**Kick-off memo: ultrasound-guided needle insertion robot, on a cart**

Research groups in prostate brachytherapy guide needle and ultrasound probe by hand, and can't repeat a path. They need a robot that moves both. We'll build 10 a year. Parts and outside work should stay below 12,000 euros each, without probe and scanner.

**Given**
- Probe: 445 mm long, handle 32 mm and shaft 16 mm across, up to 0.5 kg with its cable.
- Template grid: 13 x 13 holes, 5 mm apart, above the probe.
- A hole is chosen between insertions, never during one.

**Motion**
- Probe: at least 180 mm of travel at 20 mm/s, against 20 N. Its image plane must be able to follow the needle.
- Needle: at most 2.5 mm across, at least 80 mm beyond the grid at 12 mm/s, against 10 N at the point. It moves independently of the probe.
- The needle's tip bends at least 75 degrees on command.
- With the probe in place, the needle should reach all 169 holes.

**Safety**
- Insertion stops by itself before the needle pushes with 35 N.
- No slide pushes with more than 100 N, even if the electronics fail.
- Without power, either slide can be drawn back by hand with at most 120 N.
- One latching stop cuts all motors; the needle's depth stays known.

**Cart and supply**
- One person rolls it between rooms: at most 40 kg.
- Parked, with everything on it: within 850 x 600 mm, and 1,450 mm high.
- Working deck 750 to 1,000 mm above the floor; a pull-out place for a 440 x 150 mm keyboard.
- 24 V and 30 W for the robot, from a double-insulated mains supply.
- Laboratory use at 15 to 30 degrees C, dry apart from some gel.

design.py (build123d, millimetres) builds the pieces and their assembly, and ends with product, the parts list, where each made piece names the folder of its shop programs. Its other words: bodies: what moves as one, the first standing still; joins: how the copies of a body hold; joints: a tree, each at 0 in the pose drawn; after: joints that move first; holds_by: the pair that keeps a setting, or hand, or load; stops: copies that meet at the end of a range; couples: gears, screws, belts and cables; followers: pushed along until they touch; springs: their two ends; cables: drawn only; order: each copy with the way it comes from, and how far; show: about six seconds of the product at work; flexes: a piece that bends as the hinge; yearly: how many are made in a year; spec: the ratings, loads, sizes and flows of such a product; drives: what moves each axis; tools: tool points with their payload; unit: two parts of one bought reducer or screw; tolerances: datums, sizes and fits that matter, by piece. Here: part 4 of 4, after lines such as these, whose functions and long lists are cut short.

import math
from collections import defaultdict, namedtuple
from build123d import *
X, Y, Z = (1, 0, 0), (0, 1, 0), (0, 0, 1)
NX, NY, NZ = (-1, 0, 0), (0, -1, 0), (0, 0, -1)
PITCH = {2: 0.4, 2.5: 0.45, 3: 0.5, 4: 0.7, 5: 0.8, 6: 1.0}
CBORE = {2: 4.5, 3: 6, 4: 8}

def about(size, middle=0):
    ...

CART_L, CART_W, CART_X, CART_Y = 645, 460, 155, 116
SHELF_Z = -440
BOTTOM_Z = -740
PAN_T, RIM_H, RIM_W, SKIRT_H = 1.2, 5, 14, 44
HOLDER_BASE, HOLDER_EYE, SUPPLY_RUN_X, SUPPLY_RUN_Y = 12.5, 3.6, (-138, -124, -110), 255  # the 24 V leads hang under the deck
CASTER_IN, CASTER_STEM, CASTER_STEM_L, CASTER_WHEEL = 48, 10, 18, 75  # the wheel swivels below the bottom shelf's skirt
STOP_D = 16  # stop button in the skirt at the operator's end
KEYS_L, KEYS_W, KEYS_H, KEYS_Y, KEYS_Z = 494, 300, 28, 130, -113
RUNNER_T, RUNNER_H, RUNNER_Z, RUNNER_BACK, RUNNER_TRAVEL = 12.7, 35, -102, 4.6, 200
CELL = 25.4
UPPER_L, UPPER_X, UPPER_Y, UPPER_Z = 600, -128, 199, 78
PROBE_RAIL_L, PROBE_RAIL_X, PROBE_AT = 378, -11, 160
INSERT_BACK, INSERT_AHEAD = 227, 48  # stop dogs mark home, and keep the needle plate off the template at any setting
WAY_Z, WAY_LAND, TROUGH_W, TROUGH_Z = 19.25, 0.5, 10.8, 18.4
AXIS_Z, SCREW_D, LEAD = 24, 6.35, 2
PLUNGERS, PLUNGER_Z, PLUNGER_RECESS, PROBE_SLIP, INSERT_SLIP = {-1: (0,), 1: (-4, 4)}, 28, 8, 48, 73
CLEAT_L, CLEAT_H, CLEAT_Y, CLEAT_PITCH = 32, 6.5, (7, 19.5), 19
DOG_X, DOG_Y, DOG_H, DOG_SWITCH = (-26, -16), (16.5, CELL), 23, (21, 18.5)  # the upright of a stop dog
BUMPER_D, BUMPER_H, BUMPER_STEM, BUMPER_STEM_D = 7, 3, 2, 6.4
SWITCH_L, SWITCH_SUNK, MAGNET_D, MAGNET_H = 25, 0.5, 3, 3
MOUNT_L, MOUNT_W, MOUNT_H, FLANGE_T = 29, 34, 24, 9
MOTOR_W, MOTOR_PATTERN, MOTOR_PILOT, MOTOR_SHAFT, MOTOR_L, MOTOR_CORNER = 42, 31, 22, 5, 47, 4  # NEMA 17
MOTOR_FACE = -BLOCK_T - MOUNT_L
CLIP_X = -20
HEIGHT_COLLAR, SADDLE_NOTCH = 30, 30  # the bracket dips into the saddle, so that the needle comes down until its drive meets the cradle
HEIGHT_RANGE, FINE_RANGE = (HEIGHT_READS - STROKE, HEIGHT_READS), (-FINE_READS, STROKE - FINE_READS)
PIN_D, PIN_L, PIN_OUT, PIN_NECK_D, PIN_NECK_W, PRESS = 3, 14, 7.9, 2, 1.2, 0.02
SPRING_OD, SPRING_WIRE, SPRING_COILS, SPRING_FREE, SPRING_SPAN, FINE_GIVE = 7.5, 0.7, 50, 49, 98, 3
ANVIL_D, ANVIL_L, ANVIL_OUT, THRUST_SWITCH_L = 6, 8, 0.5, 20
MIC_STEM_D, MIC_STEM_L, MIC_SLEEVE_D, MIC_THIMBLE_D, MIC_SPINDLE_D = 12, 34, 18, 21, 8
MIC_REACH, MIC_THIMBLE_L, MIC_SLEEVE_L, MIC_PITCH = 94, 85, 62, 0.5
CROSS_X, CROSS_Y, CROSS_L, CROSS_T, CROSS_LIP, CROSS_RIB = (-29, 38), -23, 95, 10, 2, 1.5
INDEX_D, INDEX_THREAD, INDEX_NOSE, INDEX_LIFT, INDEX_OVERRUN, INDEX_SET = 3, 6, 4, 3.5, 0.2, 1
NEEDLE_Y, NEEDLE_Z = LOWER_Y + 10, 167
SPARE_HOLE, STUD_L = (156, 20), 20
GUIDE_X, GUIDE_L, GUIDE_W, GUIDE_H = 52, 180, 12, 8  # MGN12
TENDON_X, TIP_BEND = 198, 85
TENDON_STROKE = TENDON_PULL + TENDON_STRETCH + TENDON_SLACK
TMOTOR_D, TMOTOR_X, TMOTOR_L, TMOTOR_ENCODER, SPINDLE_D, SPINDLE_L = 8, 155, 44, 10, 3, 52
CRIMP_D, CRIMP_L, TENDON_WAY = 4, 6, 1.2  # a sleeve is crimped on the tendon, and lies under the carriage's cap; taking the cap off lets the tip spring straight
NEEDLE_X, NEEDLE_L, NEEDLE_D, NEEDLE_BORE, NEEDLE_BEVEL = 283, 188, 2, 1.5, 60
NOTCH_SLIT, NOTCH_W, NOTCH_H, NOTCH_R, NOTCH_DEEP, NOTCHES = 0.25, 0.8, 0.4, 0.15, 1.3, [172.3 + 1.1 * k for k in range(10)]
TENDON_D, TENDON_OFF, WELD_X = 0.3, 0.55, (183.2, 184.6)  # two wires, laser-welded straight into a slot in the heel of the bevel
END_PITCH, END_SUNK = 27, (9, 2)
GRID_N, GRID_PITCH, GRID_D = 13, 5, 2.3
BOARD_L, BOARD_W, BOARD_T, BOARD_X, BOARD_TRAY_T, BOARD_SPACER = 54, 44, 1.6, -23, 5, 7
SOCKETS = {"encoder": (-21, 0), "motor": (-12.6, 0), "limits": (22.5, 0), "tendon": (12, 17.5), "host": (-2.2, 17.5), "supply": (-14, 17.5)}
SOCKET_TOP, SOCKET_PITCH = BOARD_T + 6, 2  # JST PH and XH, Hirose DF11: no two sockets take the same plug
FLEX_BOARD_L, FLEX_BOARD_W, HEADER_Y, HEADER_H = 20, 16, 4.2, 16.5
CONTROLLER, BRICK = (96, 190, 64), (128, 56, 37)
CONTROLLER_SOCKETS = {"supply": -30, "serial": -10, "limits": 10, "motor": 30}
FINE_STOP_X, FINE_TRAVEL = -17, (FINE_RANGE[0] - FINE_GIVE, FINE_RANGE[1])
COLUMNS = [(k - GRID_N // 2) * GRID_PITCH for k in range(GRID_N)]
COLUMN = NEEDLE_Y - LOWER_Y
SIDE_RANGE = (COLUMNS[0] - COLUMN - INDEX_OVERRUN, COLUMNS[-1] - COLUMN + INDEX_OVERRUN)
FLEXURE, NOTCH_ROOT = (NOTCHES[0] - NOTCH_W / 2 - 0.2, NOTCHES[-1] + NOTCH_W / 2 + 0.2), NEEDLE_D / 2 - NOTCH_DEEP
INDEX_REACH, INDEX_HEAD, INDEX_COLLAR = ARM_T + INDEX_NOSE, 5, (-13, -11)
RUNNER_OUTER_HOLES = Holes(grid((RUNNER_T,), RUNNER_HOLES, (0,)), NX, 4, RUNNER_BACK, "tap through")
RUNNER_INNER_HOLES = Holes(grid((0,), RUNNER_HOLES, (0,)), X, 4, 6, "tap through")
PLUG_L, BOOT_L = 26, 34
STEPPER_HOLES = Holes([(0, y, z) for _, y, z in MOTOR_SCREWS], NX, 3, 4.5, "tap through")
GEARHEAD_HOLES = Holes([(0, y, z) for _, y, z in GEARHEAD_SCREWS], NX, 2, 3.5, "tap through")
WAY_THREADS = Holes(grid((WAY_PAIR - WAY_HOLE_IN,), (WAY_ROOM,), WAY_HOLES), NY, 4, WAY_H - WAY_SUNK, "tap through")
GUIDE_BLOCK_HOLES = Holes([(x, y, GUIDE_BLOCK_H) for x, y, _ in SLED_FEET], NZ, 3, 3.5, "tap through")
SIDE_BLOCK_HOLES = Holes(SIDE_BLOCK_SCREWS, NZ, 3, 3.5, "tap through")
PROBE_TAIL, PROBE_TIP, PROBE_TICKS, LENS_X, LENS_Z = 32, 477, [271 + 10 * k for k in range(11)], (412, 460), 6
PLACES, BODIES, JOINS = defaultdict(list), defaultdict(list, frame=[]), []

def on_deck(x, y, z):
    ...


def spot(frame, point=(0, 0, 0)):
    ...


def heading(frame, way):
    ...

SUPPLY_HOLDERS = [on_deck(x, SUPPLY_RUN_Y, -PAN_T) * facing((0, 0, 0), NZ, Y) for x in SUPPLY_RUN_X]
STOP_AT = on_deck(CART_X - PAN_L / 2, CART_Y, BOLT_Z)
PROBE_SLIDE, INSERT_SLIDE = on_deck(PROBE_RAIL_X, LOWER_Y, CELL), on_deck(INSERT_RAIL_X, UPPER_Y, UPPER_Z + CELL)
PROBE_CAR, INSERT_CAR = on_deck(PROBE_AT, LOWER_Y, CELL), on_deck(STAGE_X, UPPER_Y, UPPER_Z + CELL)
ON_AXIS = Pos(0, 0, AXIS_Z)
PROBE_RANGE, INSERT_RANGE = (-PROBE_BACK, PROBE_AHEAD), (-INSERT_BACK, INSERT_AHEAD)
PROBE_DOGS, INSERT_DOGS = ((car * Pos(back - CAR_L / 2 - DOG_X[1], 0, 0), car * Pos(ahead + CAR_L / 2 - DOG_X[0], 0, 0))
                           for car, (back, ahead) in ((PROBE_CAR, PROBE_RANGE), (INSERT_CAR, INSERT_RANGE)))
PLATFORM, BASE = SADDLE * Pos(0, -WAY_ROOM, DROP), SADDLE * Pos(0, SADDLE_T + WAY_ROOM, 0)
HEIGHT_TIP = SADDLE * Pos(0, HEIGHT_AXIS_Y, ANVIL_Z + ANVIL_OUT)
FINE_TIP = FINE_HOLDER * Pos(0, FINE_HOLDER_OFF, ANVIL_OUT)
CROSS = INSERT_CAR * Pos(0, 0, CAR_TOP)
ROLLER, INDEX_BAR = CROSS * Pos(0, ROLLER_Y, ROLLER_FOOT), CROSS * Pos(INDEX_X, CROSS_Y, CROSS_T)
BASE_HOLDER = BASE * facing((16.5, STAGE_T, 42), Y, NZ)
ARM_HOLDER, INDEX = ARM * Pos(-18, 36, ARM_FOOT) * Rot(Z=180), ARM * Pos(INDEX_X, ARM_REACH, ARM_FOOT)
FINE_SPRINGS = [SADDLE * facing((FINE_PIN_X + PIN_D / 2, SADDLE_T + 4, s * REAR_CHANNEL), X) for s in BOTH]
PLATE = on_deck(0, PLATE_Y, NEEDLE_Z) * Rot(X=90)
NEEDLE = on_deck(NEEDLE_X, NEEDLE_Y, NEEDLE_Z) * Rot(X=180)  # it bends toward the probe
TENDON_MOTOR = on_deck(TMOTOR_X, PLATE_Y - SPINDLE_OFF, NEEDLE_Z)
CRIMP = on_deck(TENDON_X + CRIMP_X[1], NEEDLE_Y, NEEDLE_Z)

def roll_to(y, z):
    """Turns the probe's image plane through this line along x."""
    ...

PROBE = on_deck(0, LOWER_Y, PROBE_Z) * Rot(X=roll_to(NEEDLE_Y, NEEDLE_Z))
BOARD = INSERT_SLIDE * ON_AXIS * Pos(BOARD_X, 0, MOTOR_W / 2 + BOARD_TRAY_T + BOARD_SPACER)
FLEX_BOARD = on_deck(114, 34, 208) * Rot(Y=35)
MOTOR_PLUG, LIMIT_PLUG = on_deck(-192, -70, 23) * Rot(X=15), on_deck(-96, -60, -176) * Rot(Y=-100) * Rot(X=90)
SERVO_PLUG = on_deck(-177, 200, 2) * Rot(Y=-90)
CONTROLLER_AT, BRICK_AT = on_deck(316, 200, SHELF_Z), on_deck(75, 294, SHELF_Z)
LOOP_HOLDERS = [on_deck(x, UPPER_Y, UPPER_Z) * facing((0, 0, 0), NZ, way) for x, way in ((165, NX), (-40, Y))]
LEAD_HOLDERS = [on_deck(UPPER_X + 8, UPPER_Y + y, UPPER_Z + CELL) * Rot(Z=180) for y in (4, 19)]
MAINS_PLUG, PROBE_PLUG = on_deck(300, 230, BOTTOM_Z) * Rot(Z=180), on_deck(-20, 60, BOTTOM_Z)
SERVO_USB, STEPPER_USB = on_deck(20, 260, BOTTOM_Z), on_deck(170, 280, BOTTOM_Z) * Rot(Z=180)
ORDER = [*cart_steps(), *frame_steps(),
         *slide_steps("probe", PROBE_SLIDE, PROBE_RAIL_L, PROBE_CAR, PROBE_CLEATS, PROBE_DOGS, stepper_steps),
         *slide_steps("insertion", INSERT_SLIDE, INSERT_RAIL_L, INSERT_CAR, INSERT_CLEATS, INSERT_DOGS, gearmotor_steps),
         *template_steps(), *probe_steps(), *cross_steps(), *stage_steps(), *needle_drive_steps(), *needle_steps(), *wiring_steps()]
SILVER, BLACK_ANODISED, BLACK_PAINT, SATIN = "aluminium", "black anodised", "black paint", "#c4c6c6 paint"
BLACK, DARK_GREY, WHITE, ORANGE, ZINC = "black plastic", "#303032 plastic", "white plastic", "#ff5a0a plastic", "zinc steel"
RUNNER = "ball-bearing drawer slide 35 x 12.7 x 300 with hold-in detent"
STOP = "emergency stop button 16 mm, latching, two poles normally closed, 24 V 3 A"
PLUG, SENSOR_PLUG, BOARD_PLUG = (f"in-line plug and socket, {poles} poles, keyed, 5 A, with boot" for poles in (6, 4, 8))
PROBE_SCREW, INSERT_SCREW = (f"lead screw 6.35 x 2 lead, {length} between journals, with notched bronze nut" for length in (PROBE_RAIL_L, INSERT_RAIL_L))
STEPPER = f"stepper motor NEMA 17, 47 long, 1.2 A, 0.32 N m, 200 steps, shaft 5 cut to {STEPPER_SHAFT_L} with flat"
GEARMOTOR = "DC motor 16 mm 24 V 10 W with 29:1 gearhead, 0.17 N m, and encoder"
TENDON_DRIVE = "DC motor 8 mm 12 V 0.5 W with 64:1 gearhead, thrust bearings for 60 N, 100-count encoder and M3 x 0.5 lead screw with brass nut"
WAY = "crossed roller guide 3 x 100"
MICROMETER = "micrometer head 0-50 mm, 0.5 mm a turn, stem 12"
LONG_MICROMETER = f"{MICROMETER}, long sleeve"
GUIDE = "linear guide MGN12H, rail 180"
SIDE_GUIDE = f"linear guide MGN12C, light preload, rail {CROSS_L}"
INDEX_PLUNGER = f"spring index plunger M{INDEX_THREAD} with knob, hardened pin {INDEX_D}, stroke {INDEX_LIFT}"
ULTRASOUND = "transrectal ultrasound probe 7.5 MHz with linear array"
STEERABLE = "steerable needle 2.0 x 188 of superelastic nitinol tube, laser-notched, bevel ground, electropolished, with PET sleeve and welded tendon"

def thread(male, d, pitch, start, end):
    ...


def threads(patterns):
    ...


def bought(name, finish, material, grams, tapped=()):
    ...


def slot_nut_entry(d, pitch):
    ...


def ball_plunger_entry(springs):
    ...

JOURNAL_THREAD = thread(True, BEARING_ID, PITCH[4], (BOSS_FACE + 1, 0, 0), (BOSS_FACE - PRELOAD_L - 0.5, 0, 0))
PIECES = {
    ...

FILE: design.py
    "Caster": bought("swivel caster 75 mm with brake, M10 stem", BLACK, "PP", 260, [thread(True, CASTER_STEM, 1.5, (0, 0, 0), (0, 0, CASTER_STEM_L))]),
    "Runner channel": bought(RUNNER, "zinc steel", "steel", 170, threads([RUNNER_OUTER_HOLES])),
    "Runner bar": bought(RUNNER, "zinc steel", "steel", 110, threads([RUNNER_INNER_HOLES])),
    "Stepper controller": bought("stepper motor controller 24 V, 1.2 A a phase, limit inputs, RS-232", BLACK_PAINT, "aluminium", 1200),
    "Power supply": bought("medical desktop power supply, class II double insulated, 100-240 V to 24 V 2.5 A, with fuse and overload cut-out", BLACK, "PC", 320),
    "Stop button": bought(STOP, "#c0281e plastic", "PA6", 10, [thread(True, STOP_D, 1, (0, 0, 0), (0, 0, -12))]),
    "Stop contact": bought(STOP, BLACK, "PA6", 12, [thread(False, STOP_D, 1, (0, 0, -PAN_T), (0, 0, -PAN_T - 12))]),
    "Plug": bought(PLUG, WHITE, "PA6", 12),
    "Plug boot": bought(PLUG, "#55585c plastic", "PVC", 8),
    "Limit plug": bought(SENSOR_PLUG, WHITE, "PA6", 10),
    "Limit plug boot": bought(SENSOR_PLUG, "#55585c plastic", "PVC", 8),
    "Servo plug": bought(BOARD_PLUG, WHITE, "PA6", 14),
    "Servo plug boot": bought(BOARD_PLUG, "#55585c plastic", "PVC", 8),
    "Header": bought("shrouded and keyed header 2 x 3, 2.0 pitch (DF11), with its crimp socket and shrink boot", BLACK, "brass", 1),
    "Mains plug": bought("two-core mains cord with plug NEMA 1-15", BLACK, "PVC", 25),
    "Servo USB plug": bought("USB to 5 V serial lead with converter in its plug", BLACK, "PVC", 12),
    "Stepper USB plug": bought("USB to RS-232 lead with converter in its plug", BLACK, "PVC", 12),
    "Grommet": bought("open grommet for a 50 hole in 1.2 sheet", "black rubber", "rubber", 2),
    "Cable holder": bought(f"self-adhesive cable holder {HOLDER_BASE} x {HOLDER_BASE} for 4 mm cable", BLACK, "PA6", 0.5),
    "Thrust switch, thread lock": bought(f"stop bolt M{ANVIL_D} x {THRUST_SWITCH_L} with hardened face and built-in switch, closed when pressed, two wires, 24 V 20 mA", "stainless steel", "steel", 4,
                                         [thread(True, ANVIL_D, PITCH[ANVIL_D], (0, 0, 0), (0, 0, -THRUST_SWITCH_L))]),
    "Index plunger": bought(INDEX_PLUNGER, "blackened steel", "steel", 4, [thread(True, INDEX_THREAD, PITCH[INDEX_THREAD], (0, 0, 0), (0, 0, -INDEX_REACH))]),
    "Index pin": bought(INDEX_PLUNGER, BLACK, "steel", 3),
    "Probe ball plunger, thread lock": ball_plunger_entry("8.5 to 14"),
    "Insertion ball plunger, thread lock": ball_plunger_entry("12 to 22"),
    "Probe connector": bought("ultrasound probe connector, 96 poles", "#8c9094 plastic", "ABS", 160),
    "Probe lead screw": bought(PROBE_SCREW, "stainless steel", "stainless steel", 78, [JOURNAL_THREAD]),
    "Probe drive nut": bought(PROBE_SCREW, "bronze", "bronze", 9),
    "Insertion lead screw": bought(INSERT_SCREW, "stainless steel", "stainless steel", 110, [JOURNAL_THREAD]),
    "Insertion drive nut": bought(INSERT_SCREW, "bronze", "bronze", 9),
    "Bearing inner ring": {"bought": "BEARING 624"},
    "Bearing outer ring": {"bought": "BEARING 624"},
    "Roller inner ring": {"bought": "BEARING 6900"},
    "Roller outer ring": {"bought": "BEARING 6900"},
    "Limit sensor": bought(f"magnetic reed proximity sensor M5 x {SWITCH_L}, two wires, normally closed, 24 V 20 mA", "#5878a8 plastic", "PA6", 2, [thread(True, 5, PITCH[5], (0, 0, 0), (0, 0, -SWITCH_L))]),
    "Sensor nut": {"bought": "ISO4035 M5"},
    "Bumper": bought(f"push-in rubber bumper {BUMPER_D} x {BUMPER_H} for a {CBORE[3]} hole", "white rubber", "rubber", 0.2),
    "Magnet": {"bought": f"MAGNET {MAGNET_D}x{MAGNET_H}"},
    "Cable clip": bought("P-clip for 4.5 mm cable", "#aab2c0 plastic", "PA6", 1),
    "Stepper motor": bought(STEPPER, "#26282a paint", "steel", 342, threads([STEPPER_HOLES])),
    "Stepper shaft": bought(STEPPER, "steel", "steel", 8),
    "Insertion gearhead": bought(GEARMOTOR, "blackened steel", "steel", 25, threads([GEARHEAD_HOLES])),
    "Insertion motor": bought(GEARMOTOR, "stainless steel", "steel", 40),
    "Insertion encoder": bought(GEARMOTOR, BLACK, "PBT", 3),
    "Gearhead shaft": bought(GEARMOTOR, "steel", "steel", 1.2),
    "Inner way": bought(WAY, "blackened steel", "steel", 44),
    "Outer way": bought(WAY, "blackened steel", "steel", 50, threads([WAY_THREADS])),
    "Micrometer sleeve": bought(MICROMETER, SATIN, "steel", 100, [thread(False, MIC_SPINDLE_D, MIC_PITCH, (0, 0, 20), (0, 0, MIC_SLEEVE_L))]),
    "Micrometer thimble": bought(MICROMETER, SATIN, "steel", 140, [thread(True, MIC_SPINDLE_D, MIC_PITCH, (0, 0, 60), (0, 0, MIC_REACH + MIC_SLEEVE_L))]),
    "Height sleeve": bought(LONG_MICROMETER, SATIN, "steel", 140, [thread(False, MIC_SPINDLE_D, MIC_PITCH, (0, 0, 20), (0, 0, MIC_SLEEVE_L + HEIGHT_COLLAR))]),
    "Height thimble": bought(LONG_MICROMETER, SATIN, "steel", 151, [thread(True, MIC_SPINDLE_D, MIC_PITCH, (0, 0, 60), (0, 0, MIC_REACH + MIC_SLEEVE_L + HEIGHT_COLLAR))]),
    "Guide rail": bought(GUIDE, "steel", "steel", 117),
    "Guide block": bought(GUIDE, "steel", "steel", 50, threads([GUIDE_BLOCK_HOLES])),
    "Guide end cap": bought(GUIDE, "#2f6b48 plastic", "acetal", 1),
    "Guide seal": bought(GUIDE, "#c81e28 plastic", "acetal", 1),
    "Side rail": bought(SIDE_GUIDE, "steel", "steel", 62),
    "Side block": bought(SIDE_GUIDE, "steel", "steel", 34, threads([SIDE_BLOCK_HOLES])),
    "Tendon motor": bought(TENDON_DRIVE, "stainless steel", "steel", 8),
    "Tendon encoder": bought(TENDON_DRIVE, BLACK, "PBT", 1),
    "Tendon spindle": bought(TENDON_DRIVE, "steel", "steel", 3),
    "Spindle nut": bought(TENDON_DRIVE, "brass", "brass", 2),
    "Needle": bought(STEERABLE, "steel", "nitinol", 1.53),
    "Needle flexure": {**bought(STEERABLE, "steel", "nitinol", 0.08), "flexible": True},
    "Needle tip": bought(STEERABLE, "steel", "nitinol", 0.03),
    "Tendon stop": bought(f"crimp stop sleeve {CRIMP_D} x {CRIMP_L} for two {TENDON_D} wires", "stainless steel", "stainless steel", 0.6),
    "Probe": bought(ULTRASOUND, "#e6e4dc plastic", "ABS", 280),
    "Probe lens": bought(ULTRASOUND, "#303034 rubber", "silicone", 1),
    "Slot nut": slot_nut_entry(6, 0),
    "Double slot nut": slot_nut_entry(6, CELL),
    "Cleat nut": slot_nut_entry(4, CLEAT_PITCH),
    "Block nut": slot_nut_entry(4, END_PITCH),
    "Spacer": bought(f"nylon spacer 2.7 x 5 x {BOARD_SPACER}", WHITE, "PA6", 0.2),
    "Insert": {"bought": "INSERT M3x4"},
    "Small insert": {"bought": "INSERT M2.5x4"},
    "Anchor pin": {"bought": "grooved pin with neck, DIN 1469, 3 x 14", "finish": "steel", "material": "steel", "grams": 0.75},
    "Dowel": {"bought": "ISO2338 3x10"},
    "Stop pin": {"bought": "ISO2338 4x20"},
    "Anvil": {"bought": "ISO2338 6x8"},
    "Caster nut": {"bought": "ISO7040 M10"},
    "Leg nut": {"bought": "ISO7040 M8"},
    "Clamp nut": {"bought": "ISO10511 M3", "finish": ZINC},
    "Leg bolt": bought("flanged button head screw ISO 7380-2 M8 x 12", "blackened steel", "steel", 9, [thread(True, 8, 1.25, (0, 0, 0), (0, 0, -12))]),
    "Frame screw": {"bought": "ISO7380 M6x12", "finish": "blackened steel"},
    "Plate screw": {"bought": "ISO7380 M6x10", "finish": "blackened steel"},
    "Deck screw, thread lock": {"bought": "ISO7380 M4x6"},
    "Rib screw, thread lock": {"bought": "ISO7380 M4x8"},
    "Cleat screw": {"bought": "ISO7380 M4x14", "finish": ZINC},
    "Block screw": {"bought": "ISO4762 M3x12"},
    "Mount screw": {"bought": "ISO4762 M3x10"},
    "Motor screw": {"bought": "ISO4762 M3x12", "finish": ZINC},
    "Tray screw": {"bought": "ISO4762 M3x16"},
    "Gearhead screw": {"bought": "ISO4762 M2x5"},
    "Set screw, thread lock": {"bought": "ISO4026 M3x4"},
    "Mesh screw, thread lock": {"bought": "ISO4026 M3x8"},
    "Gib screw, thread lock": {"bought": "ISO4026 M3x8"},
    "Spring post, thread lock": {"bought": "ISO4026 M3x16"},
    "Clip screw": {"bought": "ISO7380 M3x6", "finish": ZINC},
    "Way screw": {"bought": "ISO4762 M3x10"},
    "Guide screw": {"bought": "ISO4762 M3x8"},
    "Table screw": {"bought": "ISO4762 M4x10"},
    "Tongue screw, thread lock": {"bought": "ISO4762 M3x6"},
    "Pinch screw": {"bought": "ISO4762 M3x16"},
    "Adapter screw": {"bought": "ISO4762 M5x20"},
    "Cross screw": {"bought": "ISO4762 M3x12"},
    "Side screw": {"bought": "ISO4762 M3x10"},
    "Roller screw": {"bought": "ISO4762 M6x50"},
    "Roller washer": {"bought": "ISO7089 M6"},
    "Index washer": {"bought": "ISO7089 M3"},
    "Stud": bought(f"stud M4 x {STUD_L} with nylon patch, DIN 267-28", ZINC, "steel", 1.6, [thread(True, 4, PITCH[4], (0, 0, 0), (0, 0, -STUD_L))]),
    "Plate nut": {"bought": "ISO4032 M4", "finish": ZINC},
    "Clamp screw": {"bought": "ISO4762 M3x16", "finish": ZINC},
    "Pan screw": {"bought": "ISO7045 M3x8", "finish": ZINC},
    "Long pan screw": {"bought": "ISO7045 M3x10", "finish": ZINC},
    "Cap screw": {"bought": "TAPPING 2.9x9.5", "finish": ZINC},
    "Ear screw": {"bought": "ISO4762 M2.5x8", "finish": ZINC},
    "Board screw": {"bought": "ISO7045 M2.5x12", "finish": ZINC},
    "Template screw": {"bought": "ISO7380 M5x12", "finish": "blackened steel"},
    "End block screw": {"bought": "ISO7380 M4x14", "finish": ZINC},
}


def cable(d, finish, *stations):
    """Through stations (body, point), each passed along the line from its neighbour before to the one after."""
    points = [Vector(p) for _, p in stations]
    ways = [(points[min(k + 1, len(points) - 1)] - points[max(k - 1, 0)]).normalized() for k in range(len(points))]
    return {"d": d, "finish": finish, "through": [[body, list(p), [round(v, 3) for v in way]] for (body, p), way in zip(stations, ways)]}


def over_deck(*points, body="frame"):
    return [(body, spot(on_deck(*p))) for p in points]


def on(frame, *points, body="frame"):
    return [(body, spot(frame, p)) for p in points]


def ribbon(d, colours, spread, *stations, tails=None):
    """Cores side by side; spread gives the way across them at each station, and tails each core's own way to its pin."""
    return [cable(d, f"{colour} plastic", *[(body, [round(v, 3) for v in Vector(p) + Vector(way).normalized() * d * (k - (len(colours) - 1) / 2)])
                                            for (body, p), way in zip(stations, spread)], *(tails[k] if tails else ())) for k, colour in enumerate(colours)]


def pair(*stations, to=None):
    """to: each core's pin of the limit socket, or None for the splice beside it."""
    tails = to and [over_deck(LIMIT_SPLICE) if y is None else out_of_socket("limits", along=y)[::-1] for y in to]
    return ribbon(0.9, ["#b02020", "#202022"], [(1, 1, 1)] * len(stations), *stations, tails=tails)


def out_of_socket(name, rise=8, along=0):
    x, y = SOCKETS[name]
    return on(BOARD, (x, y + along, SOCKET_TOP), (x, y + along, SOCKET_TOP + rise))


def out_of_plug(place, side, boot=BOOT_L, run=14):
    return on(place, (side * (PLUG_L / 2 + boot), 0, 0), (side * (PLUG_L / 2 + boot + run), 0, 0))


def into_controller(socket, *approach):
    x, y = CONTROLLER_SOCKETS[socket], CONTROLLER[1] / 2 + 8
    return on(CONTROLLER_AT, *approach, (x + math.copysign(10, x), y + 27, 30), (x, y + 10, 30), (x, y, 30))


def through(holder, body="frame"):
    return on(holder, *[(x, 0, HOLDER_EYE) for x in (-11, -4, 4, 11)], body=body)


def supply_run(lane):
    """From the stop button's contact, under the deck toward the rear."""
    x, (y, z, turn_at) = SUPPLY_RUN_X[lane], ((5, 0, 48), (0, 6, 54), (-5, -6, 60))[lane]
    return [*on(STOP_AT, (32, y, z), (turn_at - 11, y, z), (turn_at, y + 13, z + 2)), *over_deck((x + 4, 165, -14), (x, 205, -10)), *through(SUPPLY_HOLDERS[lane]), *over_deck((x, 285, -14))]


def home_lead(dogs):
    return on(dogs[0], *[(DOG_X[1] - SWITCH_SUNK - SWITCH_L - x, *DOG_SWITCH) for x in (0, 5)])


def far_lead(dogs):
    """Back along the beam's edge, past the home dog."""
    return [*on(dogs[1], *[(DOG_X[0] + SWITCH_SUNK + SWITCH_L + x, *DOG_SWITCH) for x in (0, 6)], (12, 25, 15), (12, 28, 8), (2, *PAST_DOG), (-10, *PAST_DOG), (-30, *PAST_DOG), (-44, *ON_BEAM), (-60, *ON_BEAM)),
            *on(dogs[0], (50, *ON_BEAM), (34, *ON_BEAM), (20, *PAST_DOG), (0, *PAST_DOG), (-28, *PAST_DOG))]


# Supply and signals
#   mains -> double-insulated, fused power supply -> 24 V 2.5 A -> stop button (cuts every drive) -> stepper controller, and the servo board's two bridges
#   24 V from ahead of the stop button, by a third core -> servo board's 5 V 0.1 A, so that its controller and both encoders keep their counts through a stop
#   no cable has an earth core: the green one is a motor lead in the rainbow ribbon
#   probe stepper, 1.2 A a phase: stepper controller, by the black lead, the 6-pole plug at the deck's edge and a grey extension
#   probe limit sensors, in the two stop dogs: stepper controller, by the black lead through the clip, the 4-pole plug under the deck and a grey extension
#   insertion motor, 0.6 A peak: bridge U2 on 24 V, by the rainbow ribbon; its encoder: U1 by the grey ribbon
#   insertion limit sensors, in the two stop dogs: U1 by two red and black pairs
#   thrust switch, under the fine micrometer: in series with the far limit sensor, by two more cores of the slack loop; a push on the needle, or a broken wire, stops the insertion
#   tendon motor, 0.05 A stalled: bridge U3 on the board's 12 V, through 68 ohm; its encoder: U1; both by the flex, the adapter board, six wires pin to pin and a slack loop
#   after a power cut the tendon is homed first, against its slack stop, which lets the tip spring straight
#   commands: the computer, which stands apart like the scanner, has one USB serial lead to the servo board (8-pole plug, with the supply) and one to the stepper controller
LEAD_BLACK, LEAD_GREY = "#202022 rubber", "#8e8e94 rubber"
ON_BEAM, PAST_DOG = (CELL - 3, 1.2), (CELL + 2, 1.2)
CLIP_EYE = [(CLIP_X + x, -MOUNT_W / 2 - 3.1, AXIS_Z - 10) for x in (5, -5)]
ON_SHELF, TWIST = SHELF_Z + 3.5, [Y, (0.5, 1, 0), (0.6, 0.4, -0.8), (0.4, 0.6, -0.9), (0, 1, -0.3), Y, Y]
WIRE_SLEEVE, LIMIT_SPLICE, IN_SLOT = (203, 93, 266), (-48, 204, 178), (UPPER_Y - CELL / 2, UPPER_Z + 4)
SLACK_LOOP = [*through(ARM_HOLDER, body="stage base"), *over_deck((181, 143, 170), (177, 142, 156), (177, 141, 136), body="stage base"),
              *over_deck((182, 140, 60), (192, 146, 16), (202, 172, 8), (204, 194, 32), (191, 199, 66)), *through(LOOP_HOLDERS[0]),
              *over_deck((140, 191, 74), *[(x, *IN_SLOT) for x in (123, 105, 20, 2)], (-16, 184, 74), (-32, 180, 73)), *through(LOOP_HOLDERS[1]),
              *over_deck((-41, 230, 76), (-48, 244, 102), (-58, 245, 160))]
CABLES = [
    cable(4, LEAD_BLACK, *on(PROBE_SLIDE * ON_AXIS, *[(MOTOR_FACE + 6 - MOTOR_L, 0, MOTOR_W / 2 + z) for z in (1.5, 5)]),
          *over_deck((-101, -3, 90), (-130, -22, 96), (-162, -45, 90), (-182, -56, 66), (-203, -68, 48), (-219, -70, 36)), *out_of_plug(MOTOR_PLUG, -1, 0, 3)[::-1]),
    cable(6, LEAD_GREY, *out_of_plug(MOTOR_PLUG, 1, run=8), *over_deck((-119, -68, 12), (-106, -64, -8), (-80, -58, -36), (-25, -52, -48), (30, -50, -75), (57, -50, -119), (86, -50, -183),
                                                                 (102, -50, -249), (103, -50, -318), (98, -52, -385), (140, -55, ON_SHELF + 6), (185, -56, ON_SHELF + 0.5), (290, -45, ON_SHELF), (366, 30, ON_SHELF), (376, 150, ON_SHELF)),
          *into_controller("motor", (66, 80, 12), (62, 118, 24))),
    *pair(*home_lead(PROBE_DOGS), *on(PROBE_SLIDE, (-10, 22, 13), (-15, 17, 8), (-17, 4, 7), (-13.5, -14, 8), (-10, -21, 12), CLIP_EYE[0])),
    *pair(*far_lead(PROBE_DOGS), *on(PROBE_SLIDE, (-12, 21, 4), (-17, 6, 5), (-13.5, -14, 7), (-10, -21, 11), CLIP_EYE[0])),
    cable(4.5, LEAD_BLACK, *on(PROBE_SLIDE, *CLIP_EYE), *over_deck((-40, -11, 38.5), (-49, -15, 33), (-68, -22, 19), (-91, -46, 2), (-104, -53, -24), (-115, -60, -70)), *out_of_plug(LIMIT_PLUG, 1)[::-1]),
    cable(5, LEAD_GREY, *out_of_plug(LIMIT_PLUG, -1), *over_deck((-68, -60, -260), (-41, -60, -298), (-7, -58, -356), (45, -66, ON_SHELF + 16), (110, -70, ON_SHELF + 1), (160, -70, ON_SHELF), (295, -58, ON_SHELF), (376, 25, ON_SHELF), (387, 150, ON_SHELF)),
          *into_controller("limits", (76, 85, 12), (60, 134, 24))),
    *ribbon(1.27, ["#b03030", *["#a4a8b0"] * 9], TWIST, *over_deck((-152.5, UPPER_Y, 135), (-152, UPPER_Y, 150), (-126, UPPER_Y, 175), (-108, UPPER_Y, 188), (-97, UPPER_Y, 190)), *out_of_socket("encoder")[::-1]),
    *ribbon(1.27, ["#e0501e", "#f09020", "#e8d820", "#30a050", "#3060b0", "#e8e8e8"][::-1], TWIST,
            *over_deck((-145, UPPER_Y, 135), (-142, UPPER_Y, 143), (-124, UPPER_Y - 8, 160), (-103, UPPER_Y - 11, 178), (-91, UPPER_Y - 4, 183)), *out_of_socket("motor", 6)[::-1]),
    *pair(*home_lead(INSERT_DOGS), *over_deck((-68, 224, 130), (-65, 226, 145), (-60, 226, 165), (-54, 216, 185), (-49, 203, 185)), to=(-SOCKET_PITCH, 0)),
    *pair(*far_lead(INSERT_DOGS), *over_deck((-53, 228, 110), (-56, 229, 125), (-55, 228, 165), (-52, 219, 181), (-48, 206, 183)), to=(SOCKET_PITCH, None)),
    *[cable(3.5, LEAD_BLACK, *out_of_socket(name, 3), *over_deck((x, 228, 183), (x - 2, 241, 168), (x - 7, 240, 130), (-95, 221 + off, 111)), *through(holder),
            *over_deck((-150, 206 + off, 111), (-170, 201 + off / 2, 95)), *out_of_plug(SERVO_PLUG, 1)[::-1]) for name, x, off, holder in zip(("supply", "host"), (-84, -72), (-4, 5), LEAD_HOLDERS)],
    cable(4, LEAD_BLACK, *supply_run(0), *over_deck((-140, 296, -45), (-152, 272, -88), (-168, 225, -92)), *out_of_plug(SERVO_PLUG, -1)[::-1]),
    cable(3.5, LEAD_BLACK, *out_of_plug(SERVO_PLUG, -1), *over_deck((-170, 230, -130), (-140, 300, -220), (-108, 338, -370), (-95, 356, -440), (-90, 354, -520), (-70, 305, -690)),
          *on(SERVO_USB, (-45, 5, 6), (-15, 0, 4.5), (0, 0, 4.5))),
    cable(3.5, LEAD_BLACK, *on(STEPPER_USB, (0, 0, 4.5), (-15, 0, 4.5), (-45, -8, 8)), *over_deck((255, 335, -650), (285, 360, -500)), *into_controller("serial", (-22, 156, 8))),
    cable(4, LEAD_BLACK, *on(BRICK_AT, *[(-BRICK[0] / 2 - x, 0, BRICK[2] / 2) for x in (12, 30)]), *over_deck((-78, 296, -400), (-125, 312, -340), (-130, 306, -180), (-126, 298, -50)), *supply_run(1)[::-1]),
    cable(4, LEAD_BLACK, *supply_run(2), *over_deck((-116, 310, -50), (-134, 326, -180), (-132, 330, -370), (-70, 339, ON_SHELF + 11), (-20, 339, ON_SHELF + 9), (100, 339, ON_SHELF + 9)),
          *into_controller("supply", (-110, 130, 22), (-70, 132, 34))),
    cable(6, LEAD_BLACK, *on(BRICK_AT, *[(BRICK[0] / 2 + x, 0, BRICK[2] / 2) for x in (12, 30)]), *over_deck((220, 312, -400), (268, 352, -408), (320, 372, -470), (380, 362, -600), (390, 280, BOTTOM_Z + 22)),
          *on(MAINS_PLUG, (-55, -6, 10), (-20, 0, 10), (0, 0, 10))),
    *ribbon(0.5, ["#3a2414"] * 6, [Y, Y, (0.6, 1, 0), X, *[heading(FLEX_BOARD, X)] * 3], *on(TENDON_MOTOR, (-TMOTOR_L, 0, 0), (-TMOTOR_L - 3, 0, 1), (-TMOTOR_L - 7, -2, 10), (-TMOTOR_L - 6, -6, 26), body="platform"),
            *on(FLEX_BOARD, (0, -13, -1), (0, -10, BOARD_T + 1), (0, -7, BOARD_T + 1), body="platform")),
    *ribbon(1.3, ["#d05030", "#8a8f98", "#3868a8", "#6a7078", "#e8e8e8", "#202022"], [heading(FLEX_BOARD, X), (1, 0, -0.7), (0.7, 0.3, -1), (0, 0.5, -1), (-0.6, 1, -0.4), (-1, 0.5, 0)],
            *on(FLEX_BOARD, *[(0, HEADER_Y, BOARD_T + HEADER_H + z) for z in (0, 16)], body="platform"), *over_deck((160, 50, 259), (183, 66, 269), (197, 84, 268), WIRE_SLEEVE, body="saddle")),
    cable(4, LEAD_BLACK, *over_deck(WIRE_SLEEVE, (213, 107, 268), body="saddle"), *over_deck((229, 132, 270), (236, 126, 254), body="stage base"), *through(BASE_HOLDER, body="stage base")[:-1],
          *over_deck((237, 119, 221), (242, 133, 212), (241, 142, 188), (228, 143, 174), body="stage base"), *SLACK_LOOP, *over_deck((-58, 232, 185)), *out_of_socket("tendon", 4)[::-1]),
    cable(6, "#e6e4dc rubber", *on(PROBE, (PROBE_TAIL, 0, 0), (PROBE_TAIL - 30, 0, 2), body="probe carriage"),
          *over_deck((-84, 42, 80), (-117, 50, 58), (-152, 50, 30), (-180, 45, -6), (-192, 30, -90), (-210, 20, -262), (-238, 20, -400), (-220, 40, -600), (-140, 60, BOTTOM_Z + 30)),
          *on(PROBE_PLUG, (-30, 0, 12), (0, 0, 12))),
    *[cable(TENDON_D, "steel", *on(CRIMP, (0, y, 0), (6, y, 0), body="tendon carriage"), *on(NEEDLE, *[(x, -y, TENDON_OFF) for x in (0, 10, FLEXURE[0] - 2, FLEXURE[0])], body="platform"),
            *on(NEEDLE, (FLEXURE[1], -y, TENDON_OFF), (WELD_X[1], -y, (NEEDLE_D - TENDON_D) / 2), body="needle tip")) for y in about(TENDON_D)],
    *pair(*on(FINE_TIP, *[(0, 0, -THRUST_SWITCH_L - z) for z in (0, 3)], body="stage base"), *over_deck((182, 110, 188), (185, 126, 187), (208, 132, 184), (224, 138, 177), (221, 143, 173), body="stage base"),
          *SLACK_LOOP, *over_deck((-54, 232, 180), (-50, 218, 186), (-47, 207, 186)), to=(None, 0)),
]
TIP_ROOT = (sum(FLEXURE) / 2, 0, -NOTCH_DEEP / 2)
NEEDLE_POINT = spot(NEEDLE, (NEEDLE_L - 0.5, 0, -(NEEDLE_D + NEEDLE_BORE) / 4))
TURNS = 360 / MIC_PITCH
WITHDRAWN = {"insertion": -80}
UNPINNED = {**WITHDRAWN, "index pin": INDEX_LIFT}
BEHIND_CRADLE = {**UNPINNED, "side": COLUMNS[-1] - COLUMN}
AIM_SIDE, AIM_DOWN = -COLUMN, 6 * GRID_PITCH

product = {
    "name": "Ultrasound-guided needle insertion robot",
    "yearly": 10,
    "pieces": PIECES,
    "bodies": dict(BODIES),
    "joins": JOINS,

    "joints": [
        {"name": "probe", "type": "slide", "on": "frame", "moves": "probe carriage", "at": spot(PROBE_CAR, (0, 0, WAY_Z)), "axis": X, "range": PROBE_RANGE},
        {"name": "probe screw", "type": "hinge", "on": "frame", "moves": "probe screw", "at": spot(PROBE_SLIDE * ON_AXIS), "axis": X},
        {"name": "probe roll", "type": "hinge", "on": "probe carriage", "moves": "probe", "at": spot(PROBE, (PROBE_AT, 0, 0)), "axis": X, "holds_by": ["Cradle cap-1", "Probe-1"]},  # by hand, with the ear screws eased
        {"name": "insertion", "type": "slide", "on": "frame", "moves": "insertion carriage", "at": spot(INSERT_CAR, (0, 0, WAY_Z)), "axis": X, "range": INSERT_RANGE},
        {"name": "insertion screw", "type": "hinge", "on": "frame", "moves": "insertion screw", "at": spot(INSERT_SLIDE * ON_AXIS), "axis": X},
        {"name": "roller", "type": "hinge", "on": "insertion carriage", "moves": "roller", "at": spot(ROLLER), "axis": Z},
        {"name": "side", "type": "slide", "on": "insertion carriage", "moves": "stage base", "at": spot(CROSS, (0, CROSS_Y + COLUMN, CROSS_T + GUIDE_H)), "axis": Y, "range": SIDE_RANGE,
         "after": UNPINNED, "holds_by": ["Index pin-1", "Index bar-1"]},  # by hand, with the pin lifted
        {"name": "index pin", "type": "slide", "on": "stage base", "moves": "index pin", "at": spot(INDEX), "axis": Z, "range": [0, INDEX_LIFT]},
        {"name": "fine", "type": "slide", "on": "stage base", "moves": "saddle", "at": spot(BASE), "axis": X, "range": FINE_TRAVEL},
        {"name": "fine micrometer", "type": "screw", "on": "saddle", "moves": "fine thimble", "at": spot(FINE_TIP), "axis": X, "pitch": MIC_PITCH,
         "range": [-FINE_RANGE[1] * TURNS, 0]},  # the thimble meets its stop at 0
        {"name": "height", "type": "slide", "on": "saddle", "moves": "platform", "at": spot(PLATFORM), "axis": Z, "range": HEIGHT_RANGE, "after": BEHIND_CRADLE},
        {"name": "height micrometer", "type": "screw", "on": "platform", "moves": "height thimble", "at": spot(HEIGHT_TIP), "axis": NZ, "pitch": MIC_PITCH,
         "range": [v * TURNS for v in HEIGHT_RANGE], "after": BEHIND_CRADLE},
        {"name": "tendon", "type": "slide", "on": "platform", "moves": "tendon carriage", "at": spot(PLATE, (TENDON_X, 0, GUIDE_H)), "axis": NX, "range": [0, TENDON_STROKE]},
        {"name": "tendon screw", "type": "hinge", "on": "platform", "moves": "tendon screw", "at": spot(TENDON_MOTOR), "axis": X},
        {"name": "needle tip", "type": "hinge", "on": "platform", "moves": "needle tip", "at": spot(NEEDLE, TIP_ROOT), "axis": heading(NEEDLE, NY), "range": [0, TIP_BEND], "flexes": "Needle flexure-1"},
        {"name": "keyboard tray", "type": "slide", "on": "frame", "moves": "keyboard tray", "at": spot(on_deck(CART_X, KEYS_Y, RUNNER_Z)), "axis": Y, "range": [0, RUNNER_TRAVEL]},
    ],
    "stops": [{"joint": joint, "at": at, "between": pair} for joint, ends, pairs in (
        ("probe", PROBE_RANGE, (["Carriage-1", "Stop dog-2"], ["Carriage-1", "Stop dog-1"])),
        ("insertion", INSERT_RANGE, (["Carriage-2", "Stop dog-4"], ["Carriage-2", "Stop dog-3"])),
        ("side", SIDE_RANGE, [["Index plunger-1", "Index bar-1"]] * 2),
        ("tendon", (0, TENDON_STROKE), [["Tendon carriage-1", "Stop pin-1"]] * 2)) for at, pair in zip(ends, pairs)],
    "couples": [
        {"follows": "probe screw", "drive": "probe", "ratio": -360 / LEAD, "between": ["Probe lead screw-1", "Probe drive nut-1"], "unit": True},
        {"follows": "insertion screw", "drive": "insertion", "ratio": -360 / LEAD, "between": ["Insertion lead screw-1", "Insertion drive nut-1"], "unit": True},
        {"follows": "tendon screw", "drive": "tendon", "ratio": 360 / PITCH[3], "between": ["Tendon spindle-1", "Spindle nut-1"], "unit": True},
        {"follows": "needle tip", "drive": "tendon", "ratio": TIP_BEND / TENDON_STROKE, "cable": True},
        {"follows": "roller", "drive": "insertion", "between": ["Roller outer ring-1", "Upper beam-1"], "friction": True},
    ],
    "followers": [{"joint": "fine", "between": ["Micrometer thimble-1", "Thrust switch, thread lock-1"], "toward": 1},
                  {"joint": "height", "between": ["Height thimble-1", "Anvil-1"], "toward": -1}],
    "springs": [{"copy": f"Stage spring-{k + 1}", "from": ["saddle", spot(place)], "to": ["stage base" if k < len(FINE_SPRINGS) else "platform", spot(place, (0, 0, SPRING_SPAN - PIN_D))]}
                for k, place in enumerate(PLACES["Stage spring"])],
    # Both slides' motors could push 200 N, but their nuts let go first. The pads take 16 to 37 N of the insertion's push.
    "drives": [{"joint": "probe", "by": ["Stepper motor-1", "Stepper shaft-1"], "rated": 40, "peak": PROBE_SLIP, "speed": 20},
               {"joint": "insertion", "by": ["Insertion motor-1", "Gearhead shaft-1"], "rated": 60, "peak": INSERT_SLIP, "speed": 12},
               {"joint": "tendon", "by": ["Tendon motor-1", "Tendon spindle-1"], "rated": 40, "peak": 55, "speed": 1}],
    "tools": [{"on": "Needle tip-1", "at": NEEDLE_POINT, "payload_kg": 0.05}, {"on": "Probe-1", "at": spot(PROBE, (PROBE_TIP, 0, 0)), "payload_kg": 0.5}],
    "cables": CABLES,
    "order": ORDER,
    "tolerances": {"together": [["Stage base", "Stage adapter"], ["Needle plate", "Needle clamp"]]},
    "show": [{"move": {"insertion": -130, "probe": -110}, "seconds": 1.2}, {"move": {"index pin": INDEX_LIFT}, "seconds": 0.2},
             {"move": {"side": SIDE_RANGE[0]}, "seconds": 0.5}, {"move": {"side": AIM_SIDE}, "seconds": 0.4},
             {"move": {"index pin": 0}, "seconds": 0.2},
             {"move": {"height micrometer": -AIM_DOWN * TURNS, "fine micrometer": -5 * TURNS,
                       "probe roll": roll_to(NEEDLE_Y + AIM_SIDE, NEEDLE_Z - AIM_DOWN) - roll_to(NEEDLE_Y, NEEDLE_Z)}, "seconds": 0.7},
             {"move": {"insertion": INSERT_AHEAD, "probe": 70}, "seconds": 1.4},
             {"move": {"tendon": TENDON_STROKE}, "seconds": 0.6}, {"move": {"tendon": 0}, "seconds": 0.4},
             {"move": {"insertion": -90, "probe": -60}, "seconds": 1}],
    "spec": {"grams": 30000,  # an estimate, with 9.5 kg for the robot without cart, controller and supply
             "volts": 24, "watts": 30, "mates": [["Motor mount-1", "NEMA 17"]],
             "loads": [{"on": "Needle tip-1", "newtons": 10, "way": NX, "at": NEEDLE_POINT},
                       {"on": "Probe-1", "newtons": 20, "way": NX, "at": spot(PROBE, (PROBE_TIP, 0, 0))}]},
}
